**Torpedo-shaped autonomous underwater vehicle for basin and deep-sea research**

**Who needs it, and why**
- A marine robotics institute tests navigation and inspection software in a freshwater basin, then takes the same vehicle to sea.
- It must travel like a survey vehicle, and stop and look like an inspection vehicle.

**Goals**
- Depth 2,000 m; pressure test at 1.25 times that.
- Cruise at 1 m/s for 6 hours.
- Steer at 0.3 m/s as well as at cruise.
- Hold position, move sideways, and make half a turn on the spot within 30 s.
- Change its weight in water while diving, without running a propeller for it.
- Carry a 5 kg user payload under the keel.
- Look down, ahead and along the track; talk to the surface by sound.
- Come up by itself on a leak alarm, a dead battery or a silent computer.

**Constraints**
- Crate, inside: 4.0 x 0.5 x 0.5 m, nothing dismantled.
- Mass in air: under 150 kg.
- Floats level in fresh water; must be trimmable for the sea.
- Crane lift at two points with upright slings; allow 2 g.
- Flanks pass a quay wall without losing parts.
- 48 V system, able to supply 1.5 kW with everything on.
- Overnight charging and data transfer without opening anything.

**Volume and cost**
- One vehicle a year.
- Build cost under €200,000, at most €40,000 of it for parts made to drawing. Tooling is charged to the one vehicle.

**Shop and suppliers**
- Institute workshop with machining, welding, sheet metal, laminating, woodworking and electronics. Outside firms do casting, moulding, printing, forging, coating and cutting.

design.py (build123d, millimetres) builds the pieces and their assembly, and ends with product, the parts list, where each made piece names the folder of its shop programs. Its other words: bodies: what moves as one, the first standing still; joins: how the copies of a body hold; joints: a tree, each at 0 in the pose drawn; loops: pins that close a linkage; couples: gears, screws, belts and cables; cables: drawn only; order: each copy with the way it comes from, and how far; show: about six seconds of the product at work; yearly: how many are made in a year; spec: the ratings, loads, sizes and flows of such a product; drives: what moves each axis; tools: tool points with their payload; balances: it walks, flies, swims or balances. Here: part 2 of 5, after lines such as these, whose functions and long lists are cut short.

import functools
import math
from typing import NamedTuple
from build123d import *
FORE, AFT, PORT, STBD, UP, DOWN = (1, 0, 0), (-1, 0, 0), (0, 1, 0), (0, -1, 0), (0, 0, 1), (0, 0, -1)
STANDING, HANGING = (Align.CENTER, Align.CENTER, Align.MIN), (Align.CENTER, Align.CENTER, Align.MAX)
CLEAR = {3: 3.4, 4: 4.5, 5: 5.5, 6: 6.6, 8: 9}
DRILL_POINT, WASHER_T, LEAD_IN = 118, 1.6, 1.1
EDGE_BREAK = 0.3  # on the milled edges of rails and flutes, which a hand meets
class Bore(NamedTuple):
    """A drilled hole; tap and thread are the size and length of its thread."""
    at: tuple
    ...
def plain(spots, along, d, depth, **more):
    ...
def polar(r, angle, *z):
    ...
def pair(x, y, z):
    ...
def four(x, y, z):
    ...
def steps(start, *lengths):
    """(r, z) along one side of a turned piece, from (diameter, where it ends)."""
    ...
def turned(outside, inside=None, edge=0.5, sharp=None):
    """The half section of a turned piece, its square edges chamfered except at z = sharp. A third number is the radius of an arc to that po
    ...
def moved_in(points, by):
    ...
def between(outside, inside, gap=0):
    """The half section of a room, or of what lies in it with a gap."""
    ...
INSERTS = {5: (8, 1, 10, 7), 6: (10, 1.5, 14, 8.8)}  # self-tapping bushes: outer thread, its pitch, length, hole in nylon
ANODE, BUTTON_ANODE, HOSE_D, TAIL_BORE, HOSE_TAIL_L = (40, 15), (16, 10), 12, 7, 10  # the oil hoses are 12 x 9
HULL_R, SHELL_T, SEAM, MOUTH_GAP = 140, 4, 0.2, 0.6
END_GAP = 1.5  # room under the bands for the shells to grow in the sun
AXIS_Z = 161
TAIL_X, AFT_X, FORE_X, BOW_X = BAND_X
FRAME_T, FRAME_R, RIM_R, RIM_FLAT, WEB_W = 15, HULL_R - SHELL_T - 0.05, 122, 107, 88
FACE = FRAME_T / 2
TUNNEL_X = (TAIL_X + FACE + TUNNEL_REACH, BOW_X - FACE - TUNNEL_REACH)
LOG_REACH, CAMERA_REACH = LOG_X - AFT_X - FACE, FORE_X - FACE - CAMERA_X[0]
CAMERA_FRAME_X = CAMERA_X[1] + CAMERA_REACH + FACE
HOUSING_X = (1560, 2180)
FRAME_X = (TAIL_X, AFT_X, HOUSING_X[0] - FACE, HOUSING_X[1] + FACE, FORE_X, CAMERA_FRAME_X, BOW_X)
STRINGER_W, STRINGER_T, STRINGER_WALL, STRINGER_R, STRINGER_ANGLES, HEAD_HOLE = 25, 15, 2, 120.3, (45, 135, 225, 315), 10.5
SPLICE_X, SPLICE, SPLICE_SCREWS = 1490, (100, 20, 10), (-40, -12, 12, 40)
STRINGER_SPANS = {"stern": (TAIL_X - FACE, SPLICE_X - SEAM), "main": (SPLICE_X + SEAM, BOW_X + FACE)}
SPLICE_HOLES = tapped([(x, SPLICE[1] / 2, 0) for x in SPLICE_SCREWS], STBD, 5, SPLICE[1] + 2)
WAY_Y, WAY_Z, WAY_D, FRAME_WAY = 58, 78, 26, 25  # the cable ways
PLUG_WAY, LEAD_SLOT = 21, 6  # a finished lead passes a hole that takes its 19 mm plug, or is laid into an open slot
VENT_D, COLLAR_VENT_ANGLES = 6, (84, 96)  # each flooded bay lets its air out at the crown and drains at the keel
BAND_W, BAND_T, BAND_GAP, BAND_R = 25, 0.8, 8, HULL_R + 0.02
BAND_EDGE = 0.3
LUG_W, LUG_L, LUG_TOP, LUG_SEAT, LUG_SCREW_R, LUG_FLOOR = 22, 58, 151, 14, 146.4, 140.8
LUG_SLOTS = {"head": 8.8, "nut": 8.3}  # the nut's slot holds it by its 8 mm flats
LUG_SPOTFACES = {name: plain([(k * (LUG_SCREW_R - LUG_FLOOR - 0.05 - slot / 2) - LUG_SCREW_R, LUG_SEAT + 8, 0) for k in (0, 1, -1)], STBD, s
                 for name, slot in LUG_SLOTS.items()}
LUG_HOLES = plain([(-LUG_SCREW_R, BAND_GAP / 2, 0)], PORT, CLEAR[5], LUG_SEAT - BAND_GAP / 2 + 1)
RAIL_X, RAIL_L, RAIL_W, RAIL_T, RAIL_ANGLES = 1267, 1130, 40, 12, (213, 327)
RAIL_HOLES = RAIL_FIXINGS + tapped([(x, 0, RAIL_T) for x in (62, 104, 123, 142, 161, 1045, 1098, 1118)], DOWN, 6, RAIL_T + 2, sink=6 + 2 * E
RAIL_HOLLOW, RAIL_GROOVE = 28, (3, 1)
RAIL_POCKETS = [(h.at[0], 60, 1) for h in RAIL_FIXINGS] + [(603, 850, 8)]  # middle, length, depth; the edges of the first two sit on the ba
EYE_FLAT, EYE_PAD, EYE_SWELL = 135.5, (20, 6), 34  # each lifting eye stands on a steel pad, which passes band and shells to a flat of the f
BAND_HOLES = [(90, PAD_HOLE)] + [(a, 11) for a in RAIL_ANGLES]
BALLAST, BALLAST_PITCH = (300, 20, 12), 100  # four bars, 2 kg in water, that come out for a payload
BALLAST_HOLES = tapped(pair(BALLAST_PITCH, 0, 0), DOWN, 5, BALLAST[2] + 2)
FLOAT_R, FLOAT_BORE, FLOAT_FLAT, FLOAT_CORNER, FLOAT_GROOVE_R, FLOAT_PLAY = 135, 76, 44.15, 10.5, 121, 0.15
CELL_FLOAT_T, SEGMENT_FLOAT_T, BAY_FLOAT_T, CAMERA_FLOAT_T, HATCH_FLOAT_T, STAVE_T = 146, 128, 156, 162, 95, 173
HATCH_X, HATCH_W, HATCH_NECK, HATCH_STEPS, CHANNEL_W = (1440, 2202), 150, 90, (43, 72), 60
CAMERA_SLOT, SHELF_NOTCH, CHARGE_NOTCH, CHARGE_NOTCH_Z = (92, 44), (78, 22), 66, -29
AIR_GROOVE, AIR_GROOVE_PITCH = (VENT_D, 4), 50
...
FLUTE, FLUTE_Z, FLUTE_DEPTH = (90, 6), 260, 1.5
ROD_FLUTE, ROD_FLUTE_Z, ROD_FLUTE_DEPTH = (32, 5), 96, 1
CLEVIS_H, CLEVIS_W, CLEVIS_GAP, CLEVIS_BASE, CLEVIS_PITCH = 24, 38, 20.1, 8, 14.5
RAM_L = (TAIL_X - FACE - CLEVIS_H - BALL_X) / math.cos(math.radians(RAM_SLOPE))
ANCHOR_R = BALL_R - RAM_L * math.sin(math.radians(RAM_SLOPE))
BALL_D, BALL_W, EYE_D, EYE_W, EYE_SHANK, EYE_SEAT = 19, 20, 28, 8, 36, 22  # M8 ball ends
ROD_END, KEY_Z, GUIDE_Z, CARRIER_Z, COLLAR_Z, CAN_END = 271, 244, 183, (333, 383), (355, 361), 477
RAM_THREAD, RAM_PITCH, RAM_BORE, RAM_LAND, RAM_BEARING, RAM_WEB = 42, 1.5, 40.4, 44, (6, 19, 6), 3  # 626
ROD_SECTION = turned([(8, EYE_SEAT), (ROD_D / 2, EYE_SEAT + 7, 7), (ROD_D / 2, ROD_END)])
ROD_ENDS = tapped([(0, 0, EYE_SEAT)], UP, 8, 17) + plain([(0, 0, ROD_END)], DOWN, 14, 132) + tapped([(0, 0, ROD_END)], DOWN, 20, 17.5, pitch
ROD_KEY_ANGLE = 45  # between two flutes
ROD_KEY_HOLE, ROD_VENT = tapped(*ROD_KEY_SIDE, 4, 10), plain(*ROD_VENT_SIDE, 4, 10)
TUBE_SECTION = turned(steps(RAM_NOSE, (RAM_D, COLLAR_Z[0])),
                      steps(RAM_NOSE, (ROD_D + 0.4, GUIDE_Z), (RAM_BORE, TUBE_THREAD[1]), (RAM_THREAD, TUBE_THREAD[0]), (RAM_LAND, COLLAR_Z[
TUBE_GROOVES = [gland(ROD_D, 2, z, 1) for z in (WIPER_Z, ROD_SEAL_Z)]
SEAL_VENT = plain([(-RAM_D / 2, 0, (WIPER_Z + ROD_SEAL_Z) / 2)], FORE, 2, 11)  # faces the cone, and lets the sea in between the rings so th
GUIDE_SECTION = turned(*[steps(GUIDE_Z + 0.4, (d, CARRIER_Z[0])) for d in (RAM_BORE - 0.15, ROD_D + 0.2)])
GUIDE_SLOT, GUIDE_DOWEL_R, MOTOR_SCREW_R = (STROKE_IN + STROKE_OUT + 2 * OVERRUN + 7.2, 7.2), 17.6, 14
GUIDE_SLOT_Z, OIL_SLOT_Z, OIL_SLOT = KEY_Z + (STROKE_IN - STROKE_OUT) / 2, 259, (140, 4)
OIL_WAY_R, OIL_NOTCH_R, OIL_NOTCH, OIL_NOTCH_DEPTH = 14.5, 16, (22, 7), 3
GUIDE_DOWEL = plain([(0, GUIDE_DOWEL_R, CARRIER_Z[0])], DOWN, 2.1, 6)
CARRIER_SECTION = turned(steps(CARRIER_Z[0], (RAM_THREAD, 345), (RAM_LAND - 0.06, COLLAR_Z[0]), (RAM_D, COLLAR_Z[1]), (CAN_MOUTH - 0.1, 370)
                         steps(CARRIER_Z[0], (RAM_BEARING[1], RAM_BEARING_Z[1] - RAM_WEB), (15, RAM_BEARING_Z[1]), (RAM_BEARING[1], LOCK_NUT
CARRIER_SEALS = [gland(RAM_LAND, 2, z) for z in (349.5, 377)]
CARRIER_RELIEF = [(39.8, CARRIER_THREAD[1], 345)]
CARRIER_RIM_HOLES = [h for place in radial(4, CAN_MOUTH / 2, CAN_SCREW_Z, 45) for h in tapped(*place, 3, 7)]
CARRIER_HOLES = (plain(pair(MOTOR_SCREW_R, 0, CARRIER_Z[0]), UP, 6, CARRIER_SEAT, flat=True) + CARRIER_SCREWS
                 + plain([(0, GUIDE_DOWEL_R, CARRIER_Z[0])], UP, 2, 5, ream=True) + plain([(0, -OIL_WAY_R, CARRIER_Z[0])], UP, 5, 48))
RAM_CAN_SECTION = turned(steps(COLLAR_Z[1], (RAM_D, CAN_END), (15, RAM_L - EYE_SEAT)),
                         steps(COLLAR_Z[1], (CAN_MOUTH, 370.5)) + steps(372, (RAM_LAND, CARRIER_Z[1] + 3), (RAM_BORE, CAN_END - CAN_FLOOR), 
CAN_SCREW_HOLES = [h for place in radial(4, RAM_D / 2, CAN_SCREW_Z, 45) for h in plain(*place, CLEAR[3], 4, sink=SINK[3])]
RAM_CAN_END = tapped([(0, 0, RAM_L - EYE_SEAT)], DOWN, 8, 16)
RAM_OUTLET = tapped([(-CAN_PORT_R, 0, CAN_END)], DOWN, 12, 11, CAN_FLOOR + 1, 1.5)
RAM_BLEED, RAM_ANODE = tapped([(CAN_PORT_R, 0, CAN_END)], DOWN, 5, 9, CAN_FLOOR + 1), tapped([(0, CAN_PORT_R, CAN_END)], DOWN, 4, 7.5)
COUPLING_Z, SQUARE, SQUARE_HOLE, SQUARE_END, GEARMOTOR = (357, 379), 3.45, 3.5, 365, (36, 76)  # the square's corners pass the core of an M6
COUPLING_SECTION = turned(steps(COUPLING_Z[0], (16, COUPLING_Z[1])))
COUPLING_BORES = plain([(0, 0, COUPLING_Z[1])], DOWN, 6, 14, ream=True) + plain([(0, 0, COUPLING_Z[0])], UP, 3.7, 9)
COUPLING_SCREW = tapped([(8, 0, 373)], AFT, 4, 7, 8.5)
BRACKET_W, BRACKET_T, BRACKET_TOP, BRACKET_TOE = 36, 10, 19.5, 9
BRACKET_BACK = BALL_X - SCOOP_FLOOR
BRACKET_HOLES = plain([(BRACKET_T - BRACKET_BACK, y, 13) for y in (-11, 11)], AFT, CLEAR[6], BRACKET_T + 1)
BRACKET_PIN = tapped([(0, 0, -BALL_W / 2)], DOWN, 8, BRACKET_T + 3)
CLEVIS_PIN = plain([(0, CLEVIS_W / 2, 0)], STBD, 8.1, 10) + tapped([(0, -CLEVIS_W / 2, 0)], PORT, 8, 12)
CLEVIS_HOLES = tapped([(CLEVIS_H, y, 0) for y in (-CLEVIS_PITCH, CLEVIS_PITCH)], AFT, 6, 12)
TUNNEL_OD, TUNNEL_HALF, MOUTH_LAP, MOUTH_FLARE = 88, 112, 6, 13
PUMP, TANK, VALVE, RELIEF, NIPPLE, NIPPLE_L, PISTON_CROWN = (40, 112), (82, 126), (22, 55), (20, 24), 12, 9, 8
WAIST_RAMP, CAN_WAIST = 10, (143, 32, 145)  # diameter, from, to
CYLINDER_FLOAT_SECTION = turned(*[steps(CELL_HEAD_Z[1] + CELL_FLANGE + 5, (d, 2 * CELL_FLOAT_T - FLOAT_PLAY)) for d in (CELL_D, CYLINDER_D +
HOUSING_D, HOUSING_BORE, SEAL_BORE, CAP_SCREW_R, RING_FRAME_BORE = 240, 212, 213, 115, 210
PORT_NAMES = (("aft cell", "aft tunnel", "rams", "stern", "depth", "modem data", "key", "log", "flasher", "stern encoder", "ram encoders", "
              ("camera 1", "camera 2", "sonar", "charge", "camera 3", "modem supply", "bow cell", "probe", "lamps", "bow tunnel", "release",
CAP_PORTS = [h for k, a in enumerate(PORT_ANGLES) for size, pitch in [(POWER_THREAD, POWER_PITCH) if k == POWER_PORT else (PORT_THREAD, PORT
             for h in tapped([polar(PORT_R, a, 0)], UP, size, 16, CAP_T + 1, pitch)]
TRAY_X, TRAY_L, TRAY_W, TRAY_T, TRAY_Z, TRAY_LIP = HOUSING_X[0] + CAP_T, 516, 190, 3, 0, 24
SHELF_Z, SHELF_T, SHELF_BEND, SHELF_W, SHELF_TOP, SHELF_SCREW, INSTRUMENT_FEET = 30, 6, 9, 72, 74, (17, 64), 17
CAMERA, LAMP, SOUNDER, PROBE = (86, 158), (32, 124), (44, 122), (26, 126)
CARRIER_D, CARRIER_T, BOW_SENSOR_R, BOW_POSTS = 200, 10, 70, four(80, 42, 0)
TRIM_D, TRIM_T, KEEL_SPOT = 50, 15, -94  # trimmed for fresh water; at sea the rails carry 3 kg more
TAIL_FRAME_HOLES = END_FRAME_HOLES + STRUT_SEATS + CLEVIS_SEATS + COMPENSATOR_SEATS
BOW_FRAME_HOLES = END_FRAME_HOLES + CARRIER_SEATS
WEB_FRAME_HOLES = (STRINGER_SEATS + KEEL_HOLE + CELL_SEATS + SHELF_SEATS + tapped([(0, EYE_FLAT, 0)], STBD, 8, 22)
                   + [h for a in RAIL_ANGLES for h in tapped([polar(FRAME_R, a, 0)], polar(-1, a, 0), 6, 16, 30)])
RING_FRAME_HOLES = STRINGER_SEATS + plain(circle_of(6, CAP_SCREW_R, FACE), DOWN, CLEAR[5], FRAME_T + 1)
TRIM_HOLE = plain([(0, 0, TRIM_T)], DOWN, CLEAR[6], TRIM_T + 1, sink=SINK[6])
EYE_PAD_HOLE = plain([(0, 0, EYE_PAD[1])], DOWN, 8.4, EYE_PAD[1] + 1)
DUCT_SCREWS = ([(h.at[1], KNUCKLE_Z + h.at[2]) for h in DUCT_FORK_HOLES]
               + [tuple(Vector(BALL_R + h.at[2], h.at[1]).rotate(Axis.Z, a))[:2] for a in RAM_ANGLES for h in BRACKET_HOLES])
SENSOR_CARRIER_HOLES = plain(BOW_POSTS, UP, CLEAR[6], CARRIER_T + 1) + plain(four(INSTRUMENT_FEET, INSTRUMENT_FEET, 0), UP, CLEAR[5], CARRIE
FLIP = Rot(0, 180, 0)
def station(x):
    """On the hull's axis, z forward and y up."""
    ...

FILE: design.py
def around(x, angle, r):
    """At an angle round the hull, z outward and x forward."""
    return Pos(x, 0, AXIS_Z) * Rot(angle - 90, 0, 0) * Pos(0, 0, r)


def seat(hole, above=0):
    """Where the screw of a hole bears."""
    return Plane(Vector(hole.at) - Vector(hole.along) * above, z_dir=-Vector(hole.along)).location


def port_hole(name):
    """The end cap that has this port, and its hole."""
    cap = int(name in PORT_NAMES[1])
    return CAPS[cap], CAP_PORTS[PORT_NAMES[cap].index(name)]


def port(name):
    cap, hole = port_hole(name)
    return cap * seat(hole)


DUCT = station(0)
KNUCKLE = around(KNUCKLE_X, 90, KNUCKLE_Z)
STRUT = KNUCKLE * Rot(0, STRUT_SLOPE, 0)
ACROSS_STRUT = Plane(DUCT.inverse() * STRUT * Plane.YZ.location)
BALLS = [around(BALL_X, a, BALL_R) for a in RAM_ANGLES]
RAMS = [ball * Rot(0, RAM_SLOPE, 0) * Plane((0, 0, 0), x_dir=UP, z_dir=FORE).location for ball in BALLS]
RODS = [ram * Rot(0, 0, -ROD_KEY_ANGLE) for ram in RAMS]
ANCHORS = [around(TAIL_X - FACE - CLEVIS_H, a, ANCHOR_R) for a in RAM_ANGLES]
TUNNELS = [Plane((x, 0, AXIS_Z), x_dir=way, z_dir=STBD).location for x, way in zip(TUNNEL_X, (FORE, AFT))]
CELLS = [station(AFT_X - FACE) * Rot(180, 0, 0), station(FORE_X + FACE)]
CAPS = [station(HOUSING_X[0]), station(HOUSING_X[1]) * FLIP]
WEB_FRAMES = [station(AFT_X), station(FORE_X) * FLIP, station(CAMERA_FRAME_X) * FLIP]
END_FRAMES = [station(TAIL_X), station(BOW_X) * FLIP]
TRAY = Pos(TRAY_X, 0, AXIS_Z)
CARRIER = station(BOW_X + FACE + POST_L)
DROP = around(DROP_X, 270, 0)
SPLICES = [around(SPLICE_X, a, STRINGER_R + STRINGER_T / 2) * Rot(180 * k, 0, 0) * Pos(0, (STRINGER_W - SPLICE[1]) / 2 - STRINGER_WALL, 0) for k, a in enumerate(STRINGER_ANGLES)]
RAM_ENDS = (Rot(0, 0, 90), Pos(0, 0, RAM_L) * FLIP)
TOW_BOLT = STRUT * Pos(TOW_X, 0, 0) * Rot(TOW_ANGLE - 90, 0, 0) * Pos(0, 0, TOW_EYE_R) * Rot(0, 0, -52)
SHACKLE = TOW_BOLT * Rot(0, 13, 0)


# ================================================================ features
def outline(points, plane=Plane.XZ):
    """A closed sketch. A third number is the radius of an anticlockwise arc to that point."""
    with BuildSketch(plane) as sketch:
        with BuildLine():
            for a, b in zip(points, points[1:] + points[:1]):
                if len(b) > 2:
                    RadiusArc(a[:2], b[:2], -b[2])
                else:
                    Line(a[:2], b[:2])
        make_face()
    return sketch.sketch


@functools.cache
def hole_shape(hole):
    r = (hole.tap or hole.d) / 2
    mouth = [(hole.sink / 2, 0), (r, hole.sink / 2 - r)] if hole.sink else [(r, 0)]
    thread = [(r, hole.thread), (hole.d / 2, hole.thread)] if hole.tap else []
    point = 0 if hole.flat else hole.d / 2 / math.tan(math.radians(DRILL_POINT / 2))
    with BuildPart() as part:
        revolve(outline([(0, 0), *mouth, *thread, (hole.d / 2, hole.depth), (0, hole.depth + point)]), Axis.Z)
    return part.part


def drill(holes):
    """Cuts drilled, tapped and countersunk holes in the part that is being built."""
    add([Plane(h.at, z_dir=h.along) * hole_shape(h._replace(at=None, along=None)) for h in holes], mode=Mode.SUBTRACT)


def groove(grooves, out_to):
    """Cuts ring grooves from their floor to the diameter out_to."""
    for floor, start, end in grooves:
        revolve(outline([(floor / 2, start), (out_to / 2, start), (out_to / 2, end), (floor / 2, end)]), Axis.Z, mode=Mode.SUBTRACT)


def waist(floor, start, end, out_to):
    """Thins a wall between its ends."""
    revolve(outline([(out_to / 2, start), (out_to / 2, end), (floor / 2, end - WAIST_RAMP), (floor / 2, start + WAIST_RAMP)]), Axis.Z, mode=Mode.SUBTRACT)


def insert_holes(spots, along, size):
    *_, length, d = INSERTS[size]
    return plain(spots, along, d, length + 3, flat=True)


def meridian(angle):
    return Plane((0, 0, 0), x_dir=polar(1, angle, 0), z_dir=polar(1, angle - 90, 0))


def foil(r, z, chord, thick, angle):
    """A biconvex section with blunt edges, at radius r on the x axis."""
    edge = 0.6
    rise = thick / 2 - edge
    camber = (chord ** 2 / 4 + rise ** 2) / (2 * rise)
    return outline([(chord / 2, edge), (-chord / 2, edge, camber), (-chord / 2, -edge), (chord / 2, -edge, camber)], Plane((r, 0, z), x_dir=(0, *polar(1, angle)), z_dir=FORE))


def blade(rows, pitch, z):
    """One propeller blade along x: foil sections that lie on a helix."""
    with BuildPart() as part:
        loft([foil(r, z, chord, thick, math.degrees(math.atan2(pitch, 2 * math.pi * r))) for r, chord, thick in rows])
    return part.part


def sector(section, arc):
    with BuildPart() as part:
        revolve(outline(section, meridian(-arc / 2)), Axis.Z, arc)
    return part.part


def pilot_slots(x):
    with BuildSketch(Plane.XY.offset(x)) as sketch:
        with PolarLocations(PILOT_R, 3, 90):
            SlotOverall(*PILOT_SLOT)
    return sketch.sketch


def scoop_trim(r, x, half_length, half_width):
    """An oval in each ram's scoop, facing outward: it takes off the feather edge where the scoop runs out of the skin."""
    with BuildSketch(*[Plane(polar(r, a, x), x_dir=UP, z_dir=polar(1, a, 0)) for a in RAM_ANGLES]) as sketch:
        Ellipse(half_length, half_width)
    return sketch.sketch


def make_nozzle_core():
    """Six fill the nozzle's wall. They go in between its bosses, and three are turned on under them"""
    with BuildPart() as part:
        add(sector(between(*NOZZLE_ROOM, CORE_GAP), 360 / NOZZLE_CORES - CORE_SIDE_GAP))
        split(bisect_by=Plane.XY.offset(NOZZLE_CORE_END), keep=Keep.BOTTOM)
    return part.part


def make_duct_nozzle():
    with BuildPart() as room:
        revolve(outline(between(*NOZZLE_ROOM)), Axis.Z)
        with BuildSketch(Plane.XY.offset(RING_X[0])):
            with PolarLocations(130, 3, 90):
                Rectangle(80, NOZZLE_BOSS[0])
        extrude(amount=-NOZZLE_BOSS[1], mode=Mode.SUBTRACT)
        with BuildSketch(Plane.XZ):
            for skin, side in zip(NOZZLE_ROOM, (Align.MAX, Align.MIN)):
                with Locations((skin[-1][0], NOZZLE_VENT_X)):
                    Rectangle(*NOZZLE_WAY, align=(side, Align.CENTER))
        revolve(axis=Axis.Z)
    with BuildPart() as part:
        with BuildSketch(Plane.XZ):
            with BuildLine():
                ThreePointArc(NOZZLE_EXIT, ((NOZZLE_EXIT[0] + NOZZLE_OUTSIDE[0][0]) / 2, 0), NOZZLE_OUTSIDE[0])
                Spline(NOZZLE_OUTSIDE)
                Polyline(NOZZLE_OUTSIDE[-1], (THROAT_R, RING_X[0]), (THROAT_R, THROAT_X))
                TangentArc((THROAT_R, THROAT_X), NOZZLE_EXIT, tangent=(0, -1))
            make_face()
        revolve(axis=Axis.Z)
        add(room.part, mode=Mode.SUBTRACT)
        drill(insert_holes([(*p, RING_X[0]) for p in DUCT_SCREWS], DOWN, 6) + NOZZLE_VENTS)
        extrude(pilot_slots(RING_X[0]), -PILOT_L - 0.5, mode=Mode.SUBTRACT)
    return part.part


def core_screw_holes(pocket_angle, d, depth, **more):
    angle = pocket_angle + CORE_SCREW_ANGLE
    return plain([polar(r, angle, z) for r, z in CORE_SCREWS], polar(-1, angle, 0), d, depth, **more)


def make_ring_core():
    """Fills a pocket between two screwed sectors of the duct"""
    with BuildPart() as part:
        add(sector(between(*RING_ROOM, CORE_GAP), POCKET_ARC - CORE_SIDE_GAP))
        drill(RING_CORE_HOLES)
    return part.part


def make_inlet_core():
    return sector(between(*INLET_ROOM, CORE_GAP), POCKET_ARC - CORE_SIDE_GAP)


def make_vane_ring():
    """The black ring of the duct; its vanes carry the motor pod, and swirl the inflow against the propeller, which cancels its 3 Nm of roll."""
    pocket = sector(between(*RING_ROOM), POCKET_ARC)
    with BuildPart() as vane:
        loft([foil(r, z, VANE_CHORD, VANE_T, 90 - VANE_SKEW) for r, z in ((POD_R - 4, (HUB_X + POD_X[1]) / 2), (THROAT_R + 3.5, sum(RING_X) / 2))])
    with BuildPart() as part:
        revolve(outline(RING_RIM), Axis.Z)
        with PolarLocations(0, len(POCKET_ANGLES), POCKET_ANGLES[0]):
            add(pocket, mode=Mode.SUBTRACT)
        hub_end = POD_X[1] - HUB_PLAY
        revolve(outline(turned(steps(HUB_X, (2 * POD_R, hub_end)), steps(HUB_X, (POD_SPIGOT + 0.3, POD_X[1] - HUB_GLAND[1]), (HUB_GLAND[0], hub_end)))), Axis.Z)
        with PolarLocations(0, VANES, 30):
            add(vane.part)
        with Locations((0, 0, sum(RING_X) / 2)), PolarLocations(PILOT_R, 3, 90):
            Cylinder(PILOT_D / 2, RING_X[1] - RING_X[0] + 2 * PILOT_L)
        chamfer([e for e in part.edges(Select.LAST).filter_by(GeomType.CIRCLE) if not RING_X[0] - 1 < e.center().Z < RING_X[1] + 1], 0.8)
        drill(plain([(*p, RING_X[1]) for p in DUCT_SCREWS], DOWN, SLEEVE_D + 0.3, RING_X[1] - RING_X[0]) + plain([POD_DOWEL[0].at], UP, 3.2, 6))
        pilots = [h for a in POCKET_ANGLES for h in core_screw_holes(a, 2.3, 8, sink=6.2)]
        drill(pilots + [Bore(h.at, tuple(-Vector(h.along)), h.sink, 2, flat=True) for h in pilots])
    return part.part


def make_duct_inlet():
    pocket = sector(between(*INLET_ROOM), POCKET_ARC)
    with BuildPart() as part:
        with BuildSketch(Plane.XZ):
            with BuildLine():
                Spline(INLET_OUTSIDE)
                ThreePointArc(INLET_OUTSIDE[-1], INLET_LIP, INLET_INSIDE[0])
                Spline(INLET_INSIDE)
                Line(INLET_INSIDE[-1], INLET_OUTSIDE[0])
            make_face()
        revolve(axis=Axis.Z)
        with PolarLocations(0, len(POCKET_ANGLES), POCKET_ANGLES[0]):
            add(pocket, mode=Mode.SUBTRACT)
        with Locations(*[polar(BALL_R, a, SCOOP_FLOOR) for a in RAM_ANGLES]):
            Cone(SCOOP_D / 2, SCOOP_D / 2 + 7, DUCT_L - SCOOP_FLOOR + 1, align=STANDING, mode=Mode.SUBTRACT)
        extrude(scoop_trim(BALL_R, *INLET_TRIM), HULL_R, mode=Mode.SUBTRACT)
        with Locations((0, KNUCKLE_Z, NOTCH_FLOOR)):
            Box(FORK_W + 0.6, 80, 80, align=STANDING, mode=Mode.SUBTRACT)
        extrude(pilot_slots(RING_X[1]), PILOT_L + 0.5, mode=Mode.SUBTRACT)
        drill(plain([(*p, RING_X[1]) for p in DUCT_SCREWS], UP, SLEEVE_D + 0.3, NOTCH_FLOOR - RING_X[1] + 1))
    return part.part


def make_fork_sleeve():
    return sleeve(SLEEVE_D - 2 * SLEEVE_WALL, SLEEVE_D, RING_X[0], NOTCH_FLOOR)


def make_bracket_sleeve():
    return sleeve(SLEEVE_D - 2 * SLEEVE_WALL, SLEEVE_D, RING_X[0], SCOOP_FLOOR)


def make_propeller():
    with BuildPart() as part:
        revolve(outline([(0, PROP_HUB_X[0]), (12, PROP_HUB_X[0]), (36, PROP_HUB_X[1], 160), (0, PROP_HUB_X[1])]), Axis.Z)
        one = blade(PROP_BLADE, PROP_PITCH, PROP_X)
        with PolarLocations(0, 3, 60):
            add(one)
        Cylinder(THROAT_R - TIP_GAP, PROP_HUB_X[1] + 1, align=STANDING, mode=Mode.INTERSECT)
        drill(plain([(0, 0, PROP_HUB_X[1])], DOWN, SHAFT_END_D + 0.2, PROP_HUB_X[1] - SHAFT_X[0], flat=True, sink=14)
              + plain([(0, 0, PROP_HUB_X[0])], UP, 14, PROP_SEAT - PROP_HUB_X[0], flat=True) + plain([(0, 0, PROP_SEAT)], UP, CLEAR[6], 14))
        with BuildSketch(Plane.XY.offset(DRIVE_PIN_X - 2.5)):
            Rectangle(25, 4.2)
        extrude(amount=10, mode=Mode.SUBTRACT)
    return part.part


# ================================================================ motor pod
def make_pod():
    with BuildPart() as part:
        revolve(outline(POD_SECTION), Axis.Z)
        drill(POD_NOSE_HOLES + POD_TAIL_HOLES + POD_DOWEL)
    return part.part


def make_pod_nose():
    with BuildPart() as part:
        revolve(outline(NOSE_SECTION), Axis.Z)
        groove(NOSE_GROOVES, POD_MOUTH)
        drill(NOSE_HOLES + NOSE_OUTLET + SHIELD_DOWEL)
    return part.part


def make_end_shield():
    with BuildPart() as part:
        revolve(outline(SHIELD_SECTION), Axis.Z)
        drill(SHIELD_HOLES)
    return part.part


def make_seal_retainer():
    with BuildPart() as part:
        revolve(outline(RETAINER_SECTION), Axis.Z)
        drill(RETAINER_HOLES)
    return part.part


def make_propeller_shaft():
    with BuildPart() as part:
        revolve(outline(SHAFT_SECTION), Axis.Z)
        drill(SHAFT_ENDS + SHAFT_PIN_HOLE)
    return part.part


def make_encoder_board():
    with BuildPart() as part:
        Cylinder(ENCODER_D / 2, BOARD_T, align=STANDING)
        with Locations(*[h.at[:2] for h in ENCODER_HOLES]):
            Hole(1.6)
    return part.part


# ================================================================ knuckle, strut and tail cone
def make_duct_fork():
    with BuildPart() as part:
        extrude(outline([(-FORK_BACK, -EAR_OUT), (-FORK_FACE, -EAR_OUT), (-FORK_FACE, EAR_OUT), (-FORK_BACK, FORK_HEEL)]), FORK_W / 2, both=True)
        extrude(outline([(-FORK_FACE, -EAR_R), (0, -EAR_R), (0, EAR_R, EAR_R), (-FORK_FACE, EAR_R)], Plane.XY), EAR_OUT, both=True)
        with BuildSketch(Plane.XZ):
            RectangleRounded(2 * FORK_ROOT, 2 * EAR_IN, CUTTER_R + 1)
        extrude(amount=FORK_W, both=True, mode=Mode.SUBTRACT)
        drill(DUCT_FORK_EYES + DUCT_FORK_HOLES)
    return part.part


def make_strut_fork():
    side = [polar(EAR_R, 105), (*polar(EAR_R, 255), EAR_R), (FORK_ROOT, -STRUT_D / 2), (FORK_NECK, -STRUT_D / 2), (FORK_NECK, STRUT_D / 2), (FORK_ROOT, STRUT_D / 2)]
    with BuildPart() as part:
        extrude(outline(side), EAR_OUT, both=True)
        Box(2 * STRUT_FORK_ROOT, 2 * EAR_IN, 2 * STRUT_D, mode=Mode.SUBTRACT)
        with BuildSketch(Plane.YZ.offset(FORK_NECK)):
            Circle(STRUT_D / 2 - STRUT_WALL - 0.15)
        extrude(amount=FORK_SPIGOT)
        drill(STRUT_FORK_EYES)
    return part.part


def make_cross_block():
    with BuildPart() as part:
        Box(CROSS, CROSS, CROSS)
        fillet(part.edges().filter_by(Axis.Z), 2)
        drill(CROSS_HOLES)
    return part.part

def make_strut():
    with BuildPart() as part:
        with BuildSketch(Plane.YZ.offset(FORK_NECK)):
            Circle(STRUT_D / 2)
            Circle(STRUT_D / 2 - STRUT_WALL, mode=Mode.SUBTRACT)
        extrude(amount=STRUT_END)
        with Locations(Pos(STRUT_END, 0, 0) * Rot(0, 90 - STRUT_SLOPE, 0)):
            Box(2 * STRUT_D, 2 * STRUT_D, 2 * STRUT_D, align=STANDING, mode=Mode.SUBTRACT)
        with BuildSketch(Plane.XZ):
            with Locations((STRUT_SLOT_X, 0)):
                SlotOverall(*STRUT_SLOT)
        extrude(amount=-STRUT_D, mode=Mode.SUBTRACT)
        drill(TOW_HOLE)
    return part.part


def make_strut_foot():
    with BuildPart() as part:
        with BuildSketch():
            RectangleRounded(FOOT_W, FOOT_W, 8)
            Circle(FOOT_HOLE / 2, mode=Mode.SUBTRACT)
        extrude(amount=FOOT_T)
        drill(FOOT_HOLES)
    return part.part


@functools.cache
def cone_body(inset=0):
    """The tail cone as a solid, or the room inside a wall."""
    points = moved_in(CONE_OUTSIDE, inset)
    points[0] = (CONE_OUTSIDE[0][0], CONE_OUTSIDE[0][1] + 2 * inset)
    with BuildPart() as part:
        with BuildSketch(meridian(270)):
            with BuildLine():
                Spline(points)
                Polyline(points[-1], (0, CONE_END), (0, points[0][1]), points[0])
            make_face()
        revolve(axis=Axis.Z)
    return part.part


def scoops(wall, stop):
    """The room in which the rams swing about their anchors."""
    flare = math.tan(math.radians(SCOOP_FLARE))
    with BuildPart() as part:
        with Locations(*[DUCT.inverse() * ram for ram in RAMS]):
            Cone(SCOOP_END_R + wall + RAM_L * flare, SCOOP_END_R + wall + stop * flare, RAM_L - stop, align=STANDING)
    return part.part


def strut_channel(wall=0):
    with BuildPart() as part:
        with BuildSketch(ACROSS_STRUT):
            RectangleRounded(STRUT_WAY[0] + 2 * wall, STRUT_WAY[1] + 2 * wall, 4 + wall)
        extrude(amount=STRUT_END)
    return part.part


@functools.cache
def cone_room():
    """The inside of the cone. Walls round every opening rise past the level of the core, so that the cone, point down, is its mould."""
    with BuildPart() as walls:
        add([scoops(SKIN, 0), strut_channel(LINER)])
        split(bisect_by=Plane.XY.offset(CONE_LINER_END), keep=Keep.BOTTOM)
    with BuildPart() as part:
        add(cone_body(SKIN + 0.2))
        split(bisect_by=Plane.XY.offset(CONE_JOINT + CONE_LAP))
        add(walls.part, mode=Mode.SUBTRACT)
    return part.part


def cone_block(name):
    """Floats the stern. Its notches pass the cone's liners and bosses"""
    with BuildPart() as part:
        revolve(outline(CONE_BLOCKS[name], meridian(90)), Axis.Z)
        with BuildSketch(Plane.XY.offset(CONE_JOINT)):
            for angles, (floor, width, corner) in (((90,), STRUT_NOTCH), (RAM_ANGLES, SCOOP_NOTCH), (POCKET_ANGLES, BOSS_NOTCH)):
                with Locations(*[Rot(0, 0, a) * Pos(floor, 0) for a in angles]):
                    RectangleRounded(HULL_R, width, corner, align=(Align.MIN, Align.CENTER))
        extrude(amount=CONE_END - CONE_JOINT, mode=Mode.SUBTRACT)
    return part.part


def compensator_pocket():
    """Longer toward the keel, as the cone slides on along the sloping strut."""
    with BuildPart() as part:
        with BuildSketch(Plane.XY.offset(CONE_BLOCK_X[1])):
            with Locations((0, COMPENSATOR_Z - 4)):
                SlotCenterToCenter(10, COMPENSATOR[0] + 4, rotation=90)
        extrude(amount=CONE_BLOCK_X[2] - CONE_BLOCK_X[1])
    return part.part


def make_aft_cone_block():
    return cone_block("aft")


def make_fore_cone_block():
    with BuildPart() as part:
        add(cone_block("fore"))
        add(compensator_pocket(), mode=Mode.SUBTRACT)
    return part.part


def make_cone_core():
    """The poured foam that beds the two blocks in the cone"""
    with BuildPart() as part:
        add(cone_room())
        split(bisect_by=Plane.XY.offset(CONE_BLOCK_X[2]), keep=Keep.BOTTOM)
        revolve(outline(POINT_ROOM), Axis.Z)
        for name in CONE_BLOCKS:
            add(cone_block(name), mode=Mode.SUBTRACT)
    return part.part


def make_tail_cone():
    with BuildPart() as room:
        add(cone_room())
        with BuildSketch(Plane.XY.offset(CONE_END)):
            with PolarLocations(Vector(FAIRING_SCREWS[0]).length + 10, len(FAIRING_SCREWS), 30):
                SlotCenterToCenter(20, BOSS_D)
        extrude(amount=-BOSS_L, mode=Mode.SUBTRACT)
    with BuildPart() as part:
        add(cone_body())
        split(bisect_by=Plane.XY.offset(CONE_JOINT))
        add(room.part, mode=Mode.SUBTRACT)
        add([scoops(0, 0), strut_channel()], mode=Mode.SUBTRACT)
        extrude(scoop_trim((BALL_R + ANCHOR_R) / 2, *CONE_TRIM), HULL_R, mode=Mode.SUBTRACT)
        with BuildSketch(ACROSS_STRUT):
            Rectangle(STRUT_WAY[0], STRUT_D, align=(Align.CENTER, Align.MIN))
        extrude(amount=STRUT_MOUTH, mode=Mode.SUBTRACT)
        with Locations(*[(0, 0, x) for x in CONE_VENTS]):
            Cylinder(2, 2 * HULL_R, rotation=(0, 90, 0), mode=Mode.SUBTRACT)
        drill(plain([(0, 0, CONE_JOINT)], UP, 84, CONE_LAP + 1, flat=True) + insert_holes([(*p, CONE_END) for p in FAIRING_SCREWS], DOWN, 5))
    return part.part


def make_cone_point():
    with BuildPart() as part:
        add(cone_body())
        split(bisect_by=Plane.XY.offset(CONE_JOINT), keep=Keep.BOTTOM)
        revolve(outline(turned(steps(CONE_JOINT, (83.7, CONE_JOINT + CONE_LAP)), edge=1)), Axis.Z)
        revolve(outline(POINT_ROOM), Axis.Z, mode=Mode.SUBTRACT)
    return part.part


def skin_holes(x, angles, d):
    return [h for a in angles for h in plain([polar(HULL_R + 1, a, x)], polar(-1, a, 0), d, SHELL_T + 3, flat=True)]


def make_tail_collar():
    """Half of the short taper between the cone's seam and the first band. With the band open, both halves lift off the oil fittings."""
    start, face, end, start_r = CONE_END + COLLAR_GAP, TAIL_X - FACE, TAIL_X - SEAM, CONE_OUTSIDE[-1][0]
    with BuildPart() as part:
        revolve(outline([(start_r - SHELL_T, start), (start_r, start), (HULL_R, face - 4, 260), (HULL_R, end), (HULL_R - SHELL_T, end), (HULL_R - SHELL_T, face - 4)]), Axis.Z)
        with BuildSketch(Plane.XY.offset(start)):  # a rib that straddles one of the cone's posts
            with Locations(FAIRING_SCREWS[1]):
                Rectangle(POST_D + 8, BOSS_D, align=(Align.CENTER, Align.MIN))
                Circle(POST_D / 2 + 0.15, mode=Mode.SUBTRACT)
            Circle(start_r - 0.5, mode=Mode.INTERSECT)
        extrude(amount=face - start)
        drill(skin_holes(TAIL_X - BAND_W / 2 - VENT_D, COLLAR_VENT_ANGLES, VENT_D))
        split(bisect_by=Plane.ZX.offset(SEAM))
    return part.part


def make_bow_fairing():
    """Elliptic bow with windows for camera, lamps, sounder and probe"""
    with BuildPart() as part:
        with BuildSketch(meridian(20)):
            for inset, mode in ((0, Mode.ADD), (BOW_WALL, Mode.SUBTRACT)):
                with BuildSketch(mode=mode):
                    with Locations((0, BOW_STRAIGHT)):
                        Ellipse(HULL_R - inset, BOW_L - BOW_STRAIGHT - inset)
                        Rectangle(HULL_R, BOW_L, align=Align.MIN, mode=Mode.INTERSECT)
                        Rectangle(HULL_R - inset, BOW_STRAIGHT - SEAM, align=(Align.MIN, Align.MAX))
        revolve(axis=Axis.Z)
        with BuildSketch(Plane.XY.offset(FACE)):
            with PolarLocations(Vector(FAIRING_SCREWS[0]).length + 10, len(FAIRING_SCREWS), 30):
                SlotCenterToCenter(20, BOSS_D)
            Circle(HULL_R - 1, mode=Mode.INTERSECT)
        extrude(amount=BOSS_L)
        drill(insert_holes([(*p, FACE) for p in FAIRING_SCREWS], UP, 5) + skin_holes(FACE + BOSS_L + 2 * VENT_D, (90, 270), VENT_D))
        drill(skin_holes(0, STRINGER_ANGLES, HEAD_HOLE + 1))  # under the band, they let the stringer screws in
        with BuildSketch(Plane.XY.offset(POST_L)):
            Circle(CAMERA[0] / 2 + 1)
            for angle, size in ((0, LAMP), (90, SOUNDER), (180, LAMP), (270, PROBE)):
                with Locations(polar(BOW_SENSOR_R, angle)):
                    Circle(size[0] / 2 + 1)
        extrude(amount=BOW_L, mode=Mode.SUBTRACT)
    return part.part


# ================================================================ rams
def make_ram_rod():
    with BuildPart() as part:
        revolve(outline(ROD_SECTION), Axis.Z)
        drill(ROD_ENDS + ROD_KEY_HOLE + ROD_VENT)
        with BuildSketch(*[Plane(polar(ROD_D / 2 - ROD_FLUTE_DEPTH, a, ROD_FLUTE_Z), x_dir=UP, z_dir=polar(1, a, 0)) for a in range(0, 360, 90)]):
            SlotOverall(*ROD_FLUTE)
        extrude(amount=2 * ROD_FLUTE_DEPTH, mode=Mode.SUBTRACT)
    return part.part


def make_ram_tube():
    with BuildPart() as part:
        revolve(outline(TUBE_SECTION, meridian(45)), Axis.Z)
        groove(TUBE_GROOVES, ROD_D)
        drill(SEAL_VENT)
        with BuildSketch(*[Plane(polar(RAM_D / 2 - FLUTE_DEPTH, a, FLUTE_Z), x_dir=UP, z_dir=polar(1, a, 0)) for a in range(0, 360, 90)]):
            SlotOverall(*FLUTE)
        extrude(amount=2 * FLUTE_DEPTH, mode=Mode.SUBTRACT)
    return part.part


def make_ram_guide():
    """The rod slides in it; one slot keeps the rod from turning and ends its stroke, the other lets the oil out of the rod."""
    with BuildPart() as part:
        revolve(outline(GUIDE_SECTION), Axis.Z)
        for z, side, size in ((GUIDE_SLOT_Z, FORE, GUIDE_SLOT), (OIL_SLOT_Z, AFT, OIL_SLOT)):
            with BuildSketch(Plane((0, 0, z), x_dir=UP, z_dir=side)):
                SlotOverall(*size)
            extrude(amount=RAM_D, mode=Mode.SUBTRACT)
        drill(GUIDE_DOWEL)
    return part.part


def make_ram_carrier():
    """Holds bearings and motor; a hole and a notch lead the oil past the motor's face."""
    with BuildPart() as part:
        revolve(outline(CARRIER_SECTION), Axis.Z)
        groove(CARRIER_SEALS + CARRIER_RELIEF, RAM_LAND)
        drill(CARRIER_HOLES + CARRIER_RIM_HOLES)
        with BuildSketch(Plane((0, -OIL_NOTCH_R, CARRIER_Z[1]), x_dir=PORT, z_dir=UP)):
            SlotOverall(*OIL_NOTCH)
        extrude(amount=-OIL_NOTCH_DEPTH, mode=Mode.SUBTRACT)
    return part.part


def make_ram_can():
    with BuildPart() as part:
        revolve(outline(RAM_CAN_SECTION), Axis.Z)
        drill(RAM_CAN_END + RAM_OUTLET + RAM_BLEED + RAM_ANODE + CAN_SCREW_HOLES)
    return part.part


def make_ram_coupling():
    with BuildPart() as part:
        revolve(outline(COUPLING_SECTION), Axis.Z)
        drill(COUPLING_BORES + COUPLING_SCREW)
        with BuildSketch(Plane.XY.offset(COUPLING_Z[0])):
            Rectangle(SQUARE_HOLE, SQUARE_HOLE)
        extrude(amount=SQUARE_END - COUPLING_Z[0] + 1, mode=Mode.SUBTRACT)
    return part.part


def make_rod_bracket():
    top, back = -BALL_W / 2, -BRACKET_BACK
    side = [(back, top - BRACKET_T), (BRACKET_TOE, top - BRACKET_T), (BRACKET_TOE, top), (back + BRACKET_T + 6.5, top),
            (back + BRACKET_T, top + 6.5, -6.5), (back + BRACKET_T, BRACKET_TOP), (back, BRACKET_TOP)]
    with BuildPart() as part:
        extrude(outline(side), BRACKET_W / 2, both=True)
        drill(BRACKET_HOLES + BRACKET_PIN)
    return part.part


def make_ram_clevis():
    with BuildPart() as part:
        extrude(outline([(0, EAR_R), (0, -EAR_R, EAR_R), (CLEVIS_H, -EAR_R), (CLEVIS_H, EAR_R)]), CLEVIS_W / 2, both=True)
        Box(2 * (CLEVIS_H - CLEVIS_BASE), CLEVIS_GAP, 4 * EAR_R, mode=Mode.SUBTRACT)
        drill(CLEVIS_PIN + CLEVIS_HOLES)
    return part.part


# ================================================================ frame
def frame_disc():
    """The outline that all frames share, notched for the stringers."""
    with BuildSketch() as sketch:
        Circle(FRAME_R)
        with PolarLocations(STRINGER_R, len(STRINGER_ANGLES), STRINGER_ANGLES[0]):
            Rectangle(2 * STRINGER_T, STRINGER_W + 0.5, align=(Align.MIN, Align.CENTER), mode=Mode.SUBTRACT)
    return sketch.sketch


def end_frame_disc():
    with BuildSketch() as sketch:
        add(frame_disc())
        with Locations(*pair(WAY_Y, -WAY_Z, 0)):
            Circle(FRAME_WAY / 2, mode=Mode.SUBTRACT)
        with Locations(*pair(30, -104, 0)):
            Circle(15, mode=Mode.SUBTRACT)
    return sketch.sketch


def tail_frame_blank():
    with BuildSketch() as sketch:
        add(end_frame_disc())
        with Locations(*pair(84, 22, 0)):
            Circle(34, mode=Mode.SUBTRACT)
        with Locations((0, -40)):
            Circle(27, mode=Mode.SUBTRACT)
        with Locations((0, FOOT_Z - 3)):
            Circle(HOSE_D + 2, mode=Mode.SUBTRACT)
    return sketch.sketch


def bow_frame_blank():
    with BuildSketch() as sketch:
        add(end_frame_disc())
        Circle(56, mode=Mode.SUBTRACT)
        with Locations(*pair(96, 0, 0), (0, 90)):
            Circle(24, mode=Mode.SUBTRACT)
    return sketch.sketch


def web_frame_blank():
    with BuildSketch() as windows:
        Circle(RIM_R)
        Rectangle(2 * RIM_FLAT, 2 * RIM_FLAT, rotation=STRINGER_ANGLES[0], mode=Mode.INTERSECT)
        Rectangle(WEB_W, 2 * RIM_R, mode=Mode.SUBTRACT)
        fillet(windows.vertices(), 6)
        with Locations((0, -18)):
            SlotOverall(112, 42, rotation=90)
        with Locations((0, 88)):
            SlotOverall(54, 26)
        with Locations(*[Rot(0, 0, a) * Pos(FRAME_R, 0) for a in (KEY_ANGLE, 180 - KEY_ANGLE)]):
            SlotOverall(24, 15)
    with BuildSketch() as sketch:
        add(frame_disc())
        add(windows.sketch, mode=Mode.SUBTRACT)
        split(bisect_by=Plane.ZX.offset(EYE_FLAT), keep=Keep.BOTTOM)
    return sketch.sketch


def ring_frame_blank():
    with BuildSketch() as sketch:
        add(frame_disc())
        Circle(RING_FRAME_BORE / 2, mode=Mode.SUBTRACT)
        with Locations((0, FRAME_R)):
            RectangleRounded(76, 28, 6, mode=Mode.SUBTRACT)
    return sketch.sketch


def frame(blank, holes):
    with BuildPart() as part:
        extrude(blank, FACE, both=True)
        drill(holes)
    return part.part


def make_tail_frame():
    return frame(tail_frame_blank(), TAIL_FRAME_HOLES)


def make_bow_frame():
    return frame(bow_frame_blank(), BOW_FRAME_HOLES)


def make_web_frame():
    return frame(web_frame_blank(), WEB_FRAME_HOLES)


def make_ring_frame():
    return frame(ring_frame_blank(), RING_FRAME_HOLES)


def stringer_holes(span):
    """A frame's screw passes the outer wall and bears on the inner one; the splice's screws pass the side walls."""
    start, end = STRINGER_SPANS[span]
    frames = [x for x in FRAME_X if start < x < end]
    return (plain([(x, 0, STRINGER_T) for x in frames], DOWN, HEAD_HOLE, STRINGER_WALL + 1) + plain([(x, 0, 0) for x in frames], UP, CLEAR[6], STRINGER_WALL + 1)
            + plain([(SPLICE_X + x, STRINGER_W / 2, STRINGER_T / 2) for x in SPLICE_SCREWS if start < SPLICE_X + x < end], STBD, 5.3, STRINGER_W + 1))


def stringer_tube(span):
    start, end = STRINGER_SPANS[span]
    with BuildPart() as part:
        with BuildSketch(Plane.YZ.offset(start)):
            with Locations((0, STRINGER_T / 2)):
                Rectangle(STRINGER_W, STRINGER_T)
                Rectangle(STRINGER_W - 2 * STRINGER_WALL, STRINGER_T - 2 * STRINGER_WALL, mode=Mode.SUBTRACT)
        extrude(amount=end - start)
        drill(stringer_holes(span))
    return part.part


def make_stringer():
    return stringer_tube("main")


def make_stern_stringer():
    return stringer_tube("stern")


def make_splice_bar():
    with BuildPart() as part:
        Box(*SPLICE)
        drill(SPLICE_HOLES)
    return part.part


def make_rail():
    with BuildPart() as part:
        Box(RAIL_L, RAIL_W, RAIL_T, align=(Align.MIN, Align.CENTER, Align.MIN))
        chamfer(part.edges(), EDGE_BREAK)
        for x, length, depth in RAIL_POCKETS:
            with BuildSketch():
                with Locations((x, 0)):
                    SlotOverall(length, RAIL_HOLLOW)
            extrude(amount=depth, mode=Mode.SUBTRACT)
            chamfer(part.edges(Select.LAST).group_by(Axis.Z)[0], EDGE_BREAK)
        with Locations(*[(RAIL_L / 2, side * RAIL_W / 2, RAIL_T / 2) for side in (1, -1)]):
            Box(RAIL_L, 2 * RAIL_GROOVE[1], RAIL_GROOVE[0], mode=Mode.SUBTRACT)
        lips = part.edges(Select.LAST).filter_by(Axis.X).group_by(Axis.Y)
        chamfer(lips[0] + lips[-1], EDGE_BREAK)
        drill(RAIL_HOLES)
    return part.part


def make_eye_pad():
    with BuildPart() as part:
        Cylinder(EYE_PAD[0] / 2, EYE_PAD[1], align=STANDING)
        drill(EYE_PAD_HOLE)
    return part.part


def make_ballast_bar():
    with BuildPart() as part:
        Box(*BALLAST, align=HANGING)
        drill(BALLAST_HOLES)
    return part.part


def make_drop_weight():
    """Hangs on a permanent magnet, and falls only when a coil cancels its field: 1.2 kg in water, twice what the cells can take on."""
    with BuildPart() as part:
        revolve(outline(DROP_SECTION), Axis.Z)
    return part.part


def make_release_cup():
    """The well of the drop weight, which widens toward the keel, between the sockets of the keel lamps"""
    lamps = pair(KEEL_LAMP_X, 0, KEEL_LAMP_FLOOR[1])
    with BuildPart() as part:
        for z, *size in ((RELEASE_FLOOR[0], RELEASE_CUP, RELEASE_CUP, 36), (KEEL_LAMP_FLOOR[0], *LAMP_WING, 8)):
            with BuildSketch(Plane.XY.offset(z)):
                RectangleRounded(*size)
            extrude(amount=HULL_R)
        Cylinder(HULL_R - SHELL_T - 0.05, 2 * LAMP_WING[0], rotation=(0, 90, 0), mode=Mode.INTERSECT)
        with Locations((0, 0, RELEASE_FLOOR[1])):
            Cone(DROP_WEIGHT[0] / 2 + 1, DROP_OVAL[0], HULL_R - RELEASE_FLOOR[1], align=STANDING, mode=Mode.SUBTRACT)
        drill(plain(lamps, UP, KEEL_LAMP[0] + 1, KEEL_LAMP[1], flat=True) + PUCK_SEATS)
        with Locations((0, 0, RELEASE_FLOOR[1]), *lamps):
            Box(LEAD_SLOT, RELEASE_CUP, HULL_R, align=(Align.CENTER, Align.MAX, Align.MIN), mode=Mode.SUBTRACT)
    return part.part


def spacer(length):
    with BuildPart() as part:
        Cylinder(POST_D / 2, length, align=STANDING)
        Hole(POST_D / 2 - POST_WALL)
    return part.part


def make_post():
    return spacer(POST_L)


def make_compensator_post():
    return spacer(COMPENSATOR_POST_L)


def make_cone_post():
    return spacer(CONE_POST_L)


def make_trim_weight():
    with BuildPart() as part:
        Cylinder(TRIM_D / 2, TRIM_T, align=STANDING)
        drill(TRIM_HOLE)
    return part.part


def shelf(reach):
    """An angle on a frame's face (x = 0), from which an instrument hangs at x = reach."""
    t, r, end = SHELF_T, SHELF_BEND + SHELF_T, reach + SHELF_W / 2
    side = [(0, SHELF_TOP), (0, SHELF_Z + r), (r, SHELF_Z, r), (end, SHELF_Z), (end, SHELF_Z + t), (r, SHELF_Z + t), (t, SHELF_Z + r, -SHELF_BEND), (t, SHELF_TOP)]
    with BuildPart() as part:
        extrude(outline(side), SHELF_W / 2, both=True)
        drill(plain([(0, y, SHELF_SCREW[1]) for y in (-SHELF_SCREW[0], SHELF_SCREW[0])], FORE, CLEAR[6], t + 1)
              + plain([(reach + x, y, z) for x, y, z in four(INSTRUMENT_FEET, INSTRUMENT_FEET, SHELF_Z)], UP, CLEAR[5], t + 1))
    return part.part


def make_log_shelf():
    return shelf(LOG_REACH)


def make_camera_shelf():
    return shelf(CAMERA_REACH)


def make_sensor_carrier():
    with BuildPart() as part:
        with BuildSketch():
            Circle(CARRIER_D / 2)
            with PolarLocations(BOW_SENSOR_R, 4):
                Circle(NIPPLE / 2 + 0.25, mode=Mode.SUBTRACT)
                Rectangle(CARRIER_D / 2, LEAD_SLOT, align=(Align.MIN, Align.CENTER), mode=Mode.SUBTRACT)
            with Locations((-32, 0)):
                Circle(PLUG_WAY / 2, mode=Mode.SUBTRACT)
        extrude(amount=CARRIER_T)
        drill(SENSOR_CARRIER_HOLES)
    return part.part


def oval(half_length, half_width, start=90):
    """An opening along z whose edge stands square to a shell bent about x."""
    spread = math.tan(math.asin(half_width / HULL_R))
    with BuildPart() as part:
        for z in (start, HULL_R + 2):
            with BuildSketch(Plane.XY.offset(z)):
                Circle(half_length)
                scale(by=(1, z * spread / half_length, 1))
        loft(ruled=True)
    return part.part


def shell(name):
    start, end, crown, ovals, slots = SHELLS[name]
    with BuildPart() as part:
        with BuildSketch(Plane.YZ.offset(END_GAP)):
            Circle(HULL_R)
            Circle(HULL_R - SHELL_T, mode=Mode.SUBTRACT)
            split(bisect_by=Plane.ZX.offset(SEAM))
        extrude(amount=end - start - 2 * END_GAP)
        for x, angle, size in ovals:
            opening = oval(*size)
            with Locations(Pos(x - start, 0, 0) * Rot(angle - crown, 0, 0)):
                add(opening, mode=Mode.SUBTRACT)
        for x, angle, length, width in slots:
            with BuildSketch(Pos(x - start, 0, 0) * Rot(angle - crown, 0, 0) * Pos(0, 0, HULL_R)):
                SlotOverall(length, width) if length > width else Circle(width / 2)
            extrude(amount=2 * SHELL_T, both=True, mode=Mode.SUBTRACT)
    return part.part


def make_aft_deck_shell():
    return shell("aft deck")


def make_aft_keel_shell():
    return shell("aft keel")


def make_mid_deck_shell():
    return shell("mid deck")


def make_mid_keel_shell():
    return shell("mid keel")


def make_fore_deck_shell():
    return shell("fore deck")


def make_fore_keel_shell():
    return shell("fore keel")


def hoop(width):
    with BuildPart() as part:
        with BuildSketch():
            Circle(BAND_R + BAND_T)
            Circle(BAND_R, mode=Mode.SUBTRACT)
            with Locations((-BAND_R, 0)):
                Rectangle(10, BAND_GAP, mode=Mode.SUBTRACT)
        extrude(amount=width / 2, both=True)
    return part.part


def brushed(band):
    """A band with its outer edges rounded for the hand."""
    with BuildPart() as part:
        add(band)
        rim = part.edges().filter_by(lambda e: all(math.hypot(p.X, p.Y) > BAND_R + BAND_T - 0.01 and abs(p.Z) > BAND_W / 2 - 0.01 for p in e.positions((0, 0.5, 1))))
        fillet(rim, BAND_EDGE)
    return part.part


def make_band():
    return brushed(hoop(BAND_W))


def lifting_hoop():
    with BuildPart() as outline_room:
        Box(3 * BAND_R, 3 * BAND_R, BAND_W)
        Cylinder(EYE_SWELL / 2, 1.2 * BAND_R, rotation=(-90, 0, 0), align=STANDING)
    with BuildPart() as part:
        add(hoop(EYE_SWELL + 2))
        add(outline_room.part, mode=Mode.INTERSECT)
        for angle, d in BAND_HOLES:
            drill(plain([polar(BAND_R - 1, angle, 0)], polar(1, angle, 0), d, BAND_T + 2))
    return part.part


def make_lifting_band():
    return brushed(lifting_hoop())


def lug(name):
    r, end = BAND_R + BAND_T, BAND_GAP / 2
    toe, heel = -math.sqrt(r ** 2 - LUG_L ** 2), -math.sqrt(r ** 2 - end ** 2)
    with BuildPart() as part:
        extrude(outline([(-LUG_TOP, end), (heel, end), (toe, LUG_L, -r), (toe - 2, LUG_L), (-LUG_TOP, LUG_SEAT + 2)], Plane.XY), LUG_W / 2, both=True)
        with BuildSketch(Plane.YZ.offset(-LUG_FLOOR)):
            with Locations((LUG_SEAT + LUG_L / 2, 0)):
                SlotOverall(LUG_L, LUG_SLOTS[name])
        extrude(amount=-LUG_W, mode=Mode.SUBTRACT)
        drill(LUG_SPOTFACES[name] + LUG_HOLES)
    return part.part


def make_band_lug():
    return lug("head")


def make_nut_lug():
    return lug("nut")

def saddle_blank():
    with BuildSketch() as sketch:
        with Locations((0, MODEM_Z)):
            Circle(SADDLE_D / 2)
            Rectangle(78, 70, align=(Align.CENTER, Align.MAX))
            Rectangle(SADDLE_EAR + 7, 20, align=(Align.MIN, Align.CENTER))
            Circle(MODEM_D / 2 + 0.05, mode=Mode.SUBTRACT)
            Rectangle(SADDLE_D, 2, align=(Align.MIN, Align.CENTER), mode=Mode.SUBTRACT)
        Circle(HULL_R, mode=Mode.SUBTRACT)
    return sketch.sketch


def make_modem_saddle():
    """A slit clamp ring on a foot that lies on the deck."""
    with BuildPart() as part:
        extrude(saddle_blank(), SADDLE_T / 2, both=True)
        drill(SADDLE_HOLES)
    return part.part


def make_key():
    """The red magnetic key: out of its socket, the vehicle is off. Pressed on its bevelled end, it tips up to be gripped."""
    with BuildPart() as part:
        with BuildSketch(Plane.XY.offset(KEY_FLOOR)):
            SlotOverall(KEY_L, KEY_W)
        extrude(amount=HULL_R)
        Cylinder(HULL_R + 0.5, 2 * KEY_L, rotation=(0, 90, 0), mode=Mode.INTERSECT)
        extrude(outline([(-6, KEY_FLOOR), (-KEY_L / 2 - 1, KEY_FLOOR + 5), (-KEY_L / 2 - 1, KEY_FLOOR)]), KEY_W, both=True, mode=Mode.SUBTRACT)
        drill(plain([(0, 0, KEY_FLOOR)], UP, 6.2, 3, flat=True))
    return part.part


def make_charge_cup():
    """Holds the charging socket under the skin on the port side, and stays when the shell comes off"""
    with BuildPart() as part:
        with BuildSketch(Plane.XY.offset(CHARGE_FLOOR - 5)):
            Circle(CHARGE_D / 2 + 7)
            Rectangle(CHARGE_FOOT, CHARGE_D + 10, align=(Align.MAX, Align.CENTER))
        extrude(amount=HULL_R)
        Cylinder(HULL_R - SHELL_T - 0.05, 2 * CHARGE_D, rotation=(0, 90, 0), mode=Mode.INTERSECT)
        drill(plain([(0, 0, HULL_R)], DOWN, CHARGE_D, HULL_R - CHARGE_FLOOR, flat=True) + plain([(0, 0, CHARGE_FLOOR)], DOWN, NIPPLE + 0.6, 6))
        Box(CHARGE_D, LEAD_SLOT + 2, HULL_R, align=(Align.MIN, Align.CENTER, Align.MIN), mode=Mode.SUBTRACT)
    return part.part


def make_key_socket():
    with BuildPart() as part:
        with BuildSketch(Plane.XY.offset(REED_R - 2)):
            SlotOverall(KEY_L + 2 * KEY_RIM, KEY_W + 2 * KEY_RIM)
        extrude(amount=HULL_R)
        Cylinder(HULL_R - SHELL_T - 0.05, 2 * KEY_L, rotation=(0, 90, 0), mode=Mode.INTERSECT)
        with BuildSketch(Plane.XY.offset(KEY_FLOOR)):
            SlotOverall(KEY_L + 0.5, KEY_W + 0.5)
        extrude(amount=10, mode=Mode.SUBTRACT)
        with BuildSketch(Plane.XY.offset(REED_R)):
            Rectangle(REED[0] + 0.3, REED[1] + 0.3)
            Rectangle(KEY_L, LEAD_SLOT, align=(Align.MIN, Align.CENTER))
        extrude(amount=HULL_R - REED_R, mode=Mode.SUBTRACT)
    return part.part


def float_disc(r=FLOAT_R):
    """The hull's section, with flats that the stringers hold."""
    with BuildSketch() as sketch:
        Circle(r)
        with PolarLocations(STRINGER_R - FLOAT_PLAY, len(STRINGER_ANGLES), STRINGER_ANGLES[0]):
            RectangleRounded(30, STRINGER_W + 2 * FLOAT_CORNER, FLOAT_CORNER, align=(Align.MIN, Align.CENTER), mode=Mode.SUBTRACT)
    return sketch.sketch


def cable_ways():
    with BuildSketch() as sketch:
        with Locations(*pair(WAY_Y, WAY_Z / 2, 0)):
            SlotCenterToCenter(WAY_Z, WAY_D, rotation=90)
    return sketch.sketch


def skin_groove(angle, width):
    with BuildSketch() as sketch:
        with PolarLocations(FLOAT_GROOVE_R, 1, angle):
            RectangleRounded(30, width, FLOAT_CORNER, align=(Align.MIN, Align.CENTER))
    return sketch.sketch


def half_collar(cut_out):
    with BuildPart() as part:
        with BuildSketch():
            add(float_disc())
            Circle(FLOAT_BORE, mode=Mode.SUBTRACT)
            add(cut_out, mode=Mode.SUBTRACT)
            split(bisect_by=Plane.ZX)
        extrude(amount=CELL_FLOAT_T, dir=UP)
    return part.part


def make_cell_float():
    return half_collar(cable_ways())


def make_deck_float():
    return half_collar(skin_groove(KEY_ANGLE, 40))


def make_well_float():
    """Two of them, end to end, leave room for the release cup."""
    with BuildPart() as part:
        add(make_cell_float())
        Box(2 * WAY_Y, 2 * HULL_R, LAMP_WING[0], mode=Mode.SUBTRACT)
    return part.part


def segment(*cut_outs):
    """Lies over or under a tunnel."""
    with BuildPart() as part:
        with BuildSketch():
            add(float_disc())
            for cut_out in cut_outs:
                add(cut_out, mode=Mode.SUBTRACT)
            with Locations((0, FLOAT_FLAT)):
                Rectangle(2 * (TUNNEL_HALF - MOUTH_LAP) - 1, FLOAT_R, align=(Align.CENTER, Align.MIN), mode=Mode.INTERSECT)
        extrude(amount=SEGMENT_FLOAT_T, dir=UP)
    return part.part


def make_segment_float():
    return segment(cable_ways())


def make_crown_float():
    return segment()


def make_cylinder_float():
    """Slides over a cell's cylinder, up to the heads of its screws."""
    with BuildPart() as part:
        revolve(outline(CYLINDER_FLOAT_SECTION), Axis.Z)
    return part.part


def make_bay_float():
    with BuildPart() as part:
        with BuildSketch():
            add(float_disc())
            for side in (1, -1):
                SlotCenterPoint((side * (WAY_Y + 20), -WAY_Z - 10), (side * WAY_Y, -WAY_Z), WAY_D, mode=Mode.SUBTRACT)
        extrude(amount=BAY_FLOAT_T, dir=UP)
    return part.part


def camera_slot(top, z=0):
    with BuildSketch(Plane.XY.offset(z)) as sketch:
        with Locations((0, top)):
            RectangleRounded(CAMERA_SLOT[0], top + HULL_R + FLOAT_CORNER, FLOAT_CORNER, align=(Align.CENTER, Align.MAX))
    return sketch.sketch


def air_grooves(feet, z=0):
    with BuildSketch(Plane.XY.offset(z)) as sketch:
        for x, y in feet:
            SlotCenterPoint((x, (y + HULL_R) / 2), (x, y), AIR_GROOVE[0])
    return sketch.sketch


def make_camera_float():
    """Straddles the second camera; one notch takes the upright of its shelf, another the charge cup."""
    with BuildPart() as part:
        with BuildSketch():
            add(float_disc())
            add(camera_slot(CAMERA_SLOT[1]), mode=Mode.SUBTRACT)
            with Locations((0, -WAY_Z)):
                SlotCenterToCenter(2 * WAY_Y, WAY_D, mode=Mode.SUBTRACT)
        extrude(amount=CAMERA_FLOAT_T - FLOAT_PLAY, dir=UP)
        extrude(camera_slot(SHELF_NOTCH[0], CAMERA_FLOAT_T - FLOAT_PLAY), -SHELF_NOTCH[1], mode=Mode.SUBTRACT)
        with Locations((0, CHARGE_NOTCH_Z, 0)):
            Box(HULL_R, CHARGE_NOTCH, CHARGE_NOTCH, align=(Align.MIN, Align.CENTER, Align.MIN), mode=Mode.SUBTRACT)
        extrude(air_grooves(AFT_AIR_GROOVES), AIR_GROOVE[1], mode=Mode.SUBTRACT)
        extrude(air_grooves(FORE_AIR_GROOVES, CAMERA_FLOAT_T - FLOAT_PLAY), -AIR_GROOVE[1], mode=Mode.SUBTRACT)
    return part.part


def make_hatch_float():
    """Lifts out between the stringers with the mid deck shell."""
    with BuildPart() as part:
        with BuildSketch() as sketch:
            for width, low in zip((HATCH_NECK, HATCH_W), HATCH_STEPS):
                with Locations((0, low)):
                    Rectangle(width, HULL_R - low, align=(Align.CENTER, Align.MIN))
            fillet(sketch.vertices().group_by(Axis.Y)[1].sort_by(Axis.X)[1:3], FLOAT_CORNER)
            Circle(HULL_R - SHELL_T - 0.05, mode=Mode.INTERSECT)
            add(skin_groove(90, 40), mode=Mode.SUBTRACT)
        extrude(amount=HATCH_FLOAT_T, dir=UP)
    return part.part
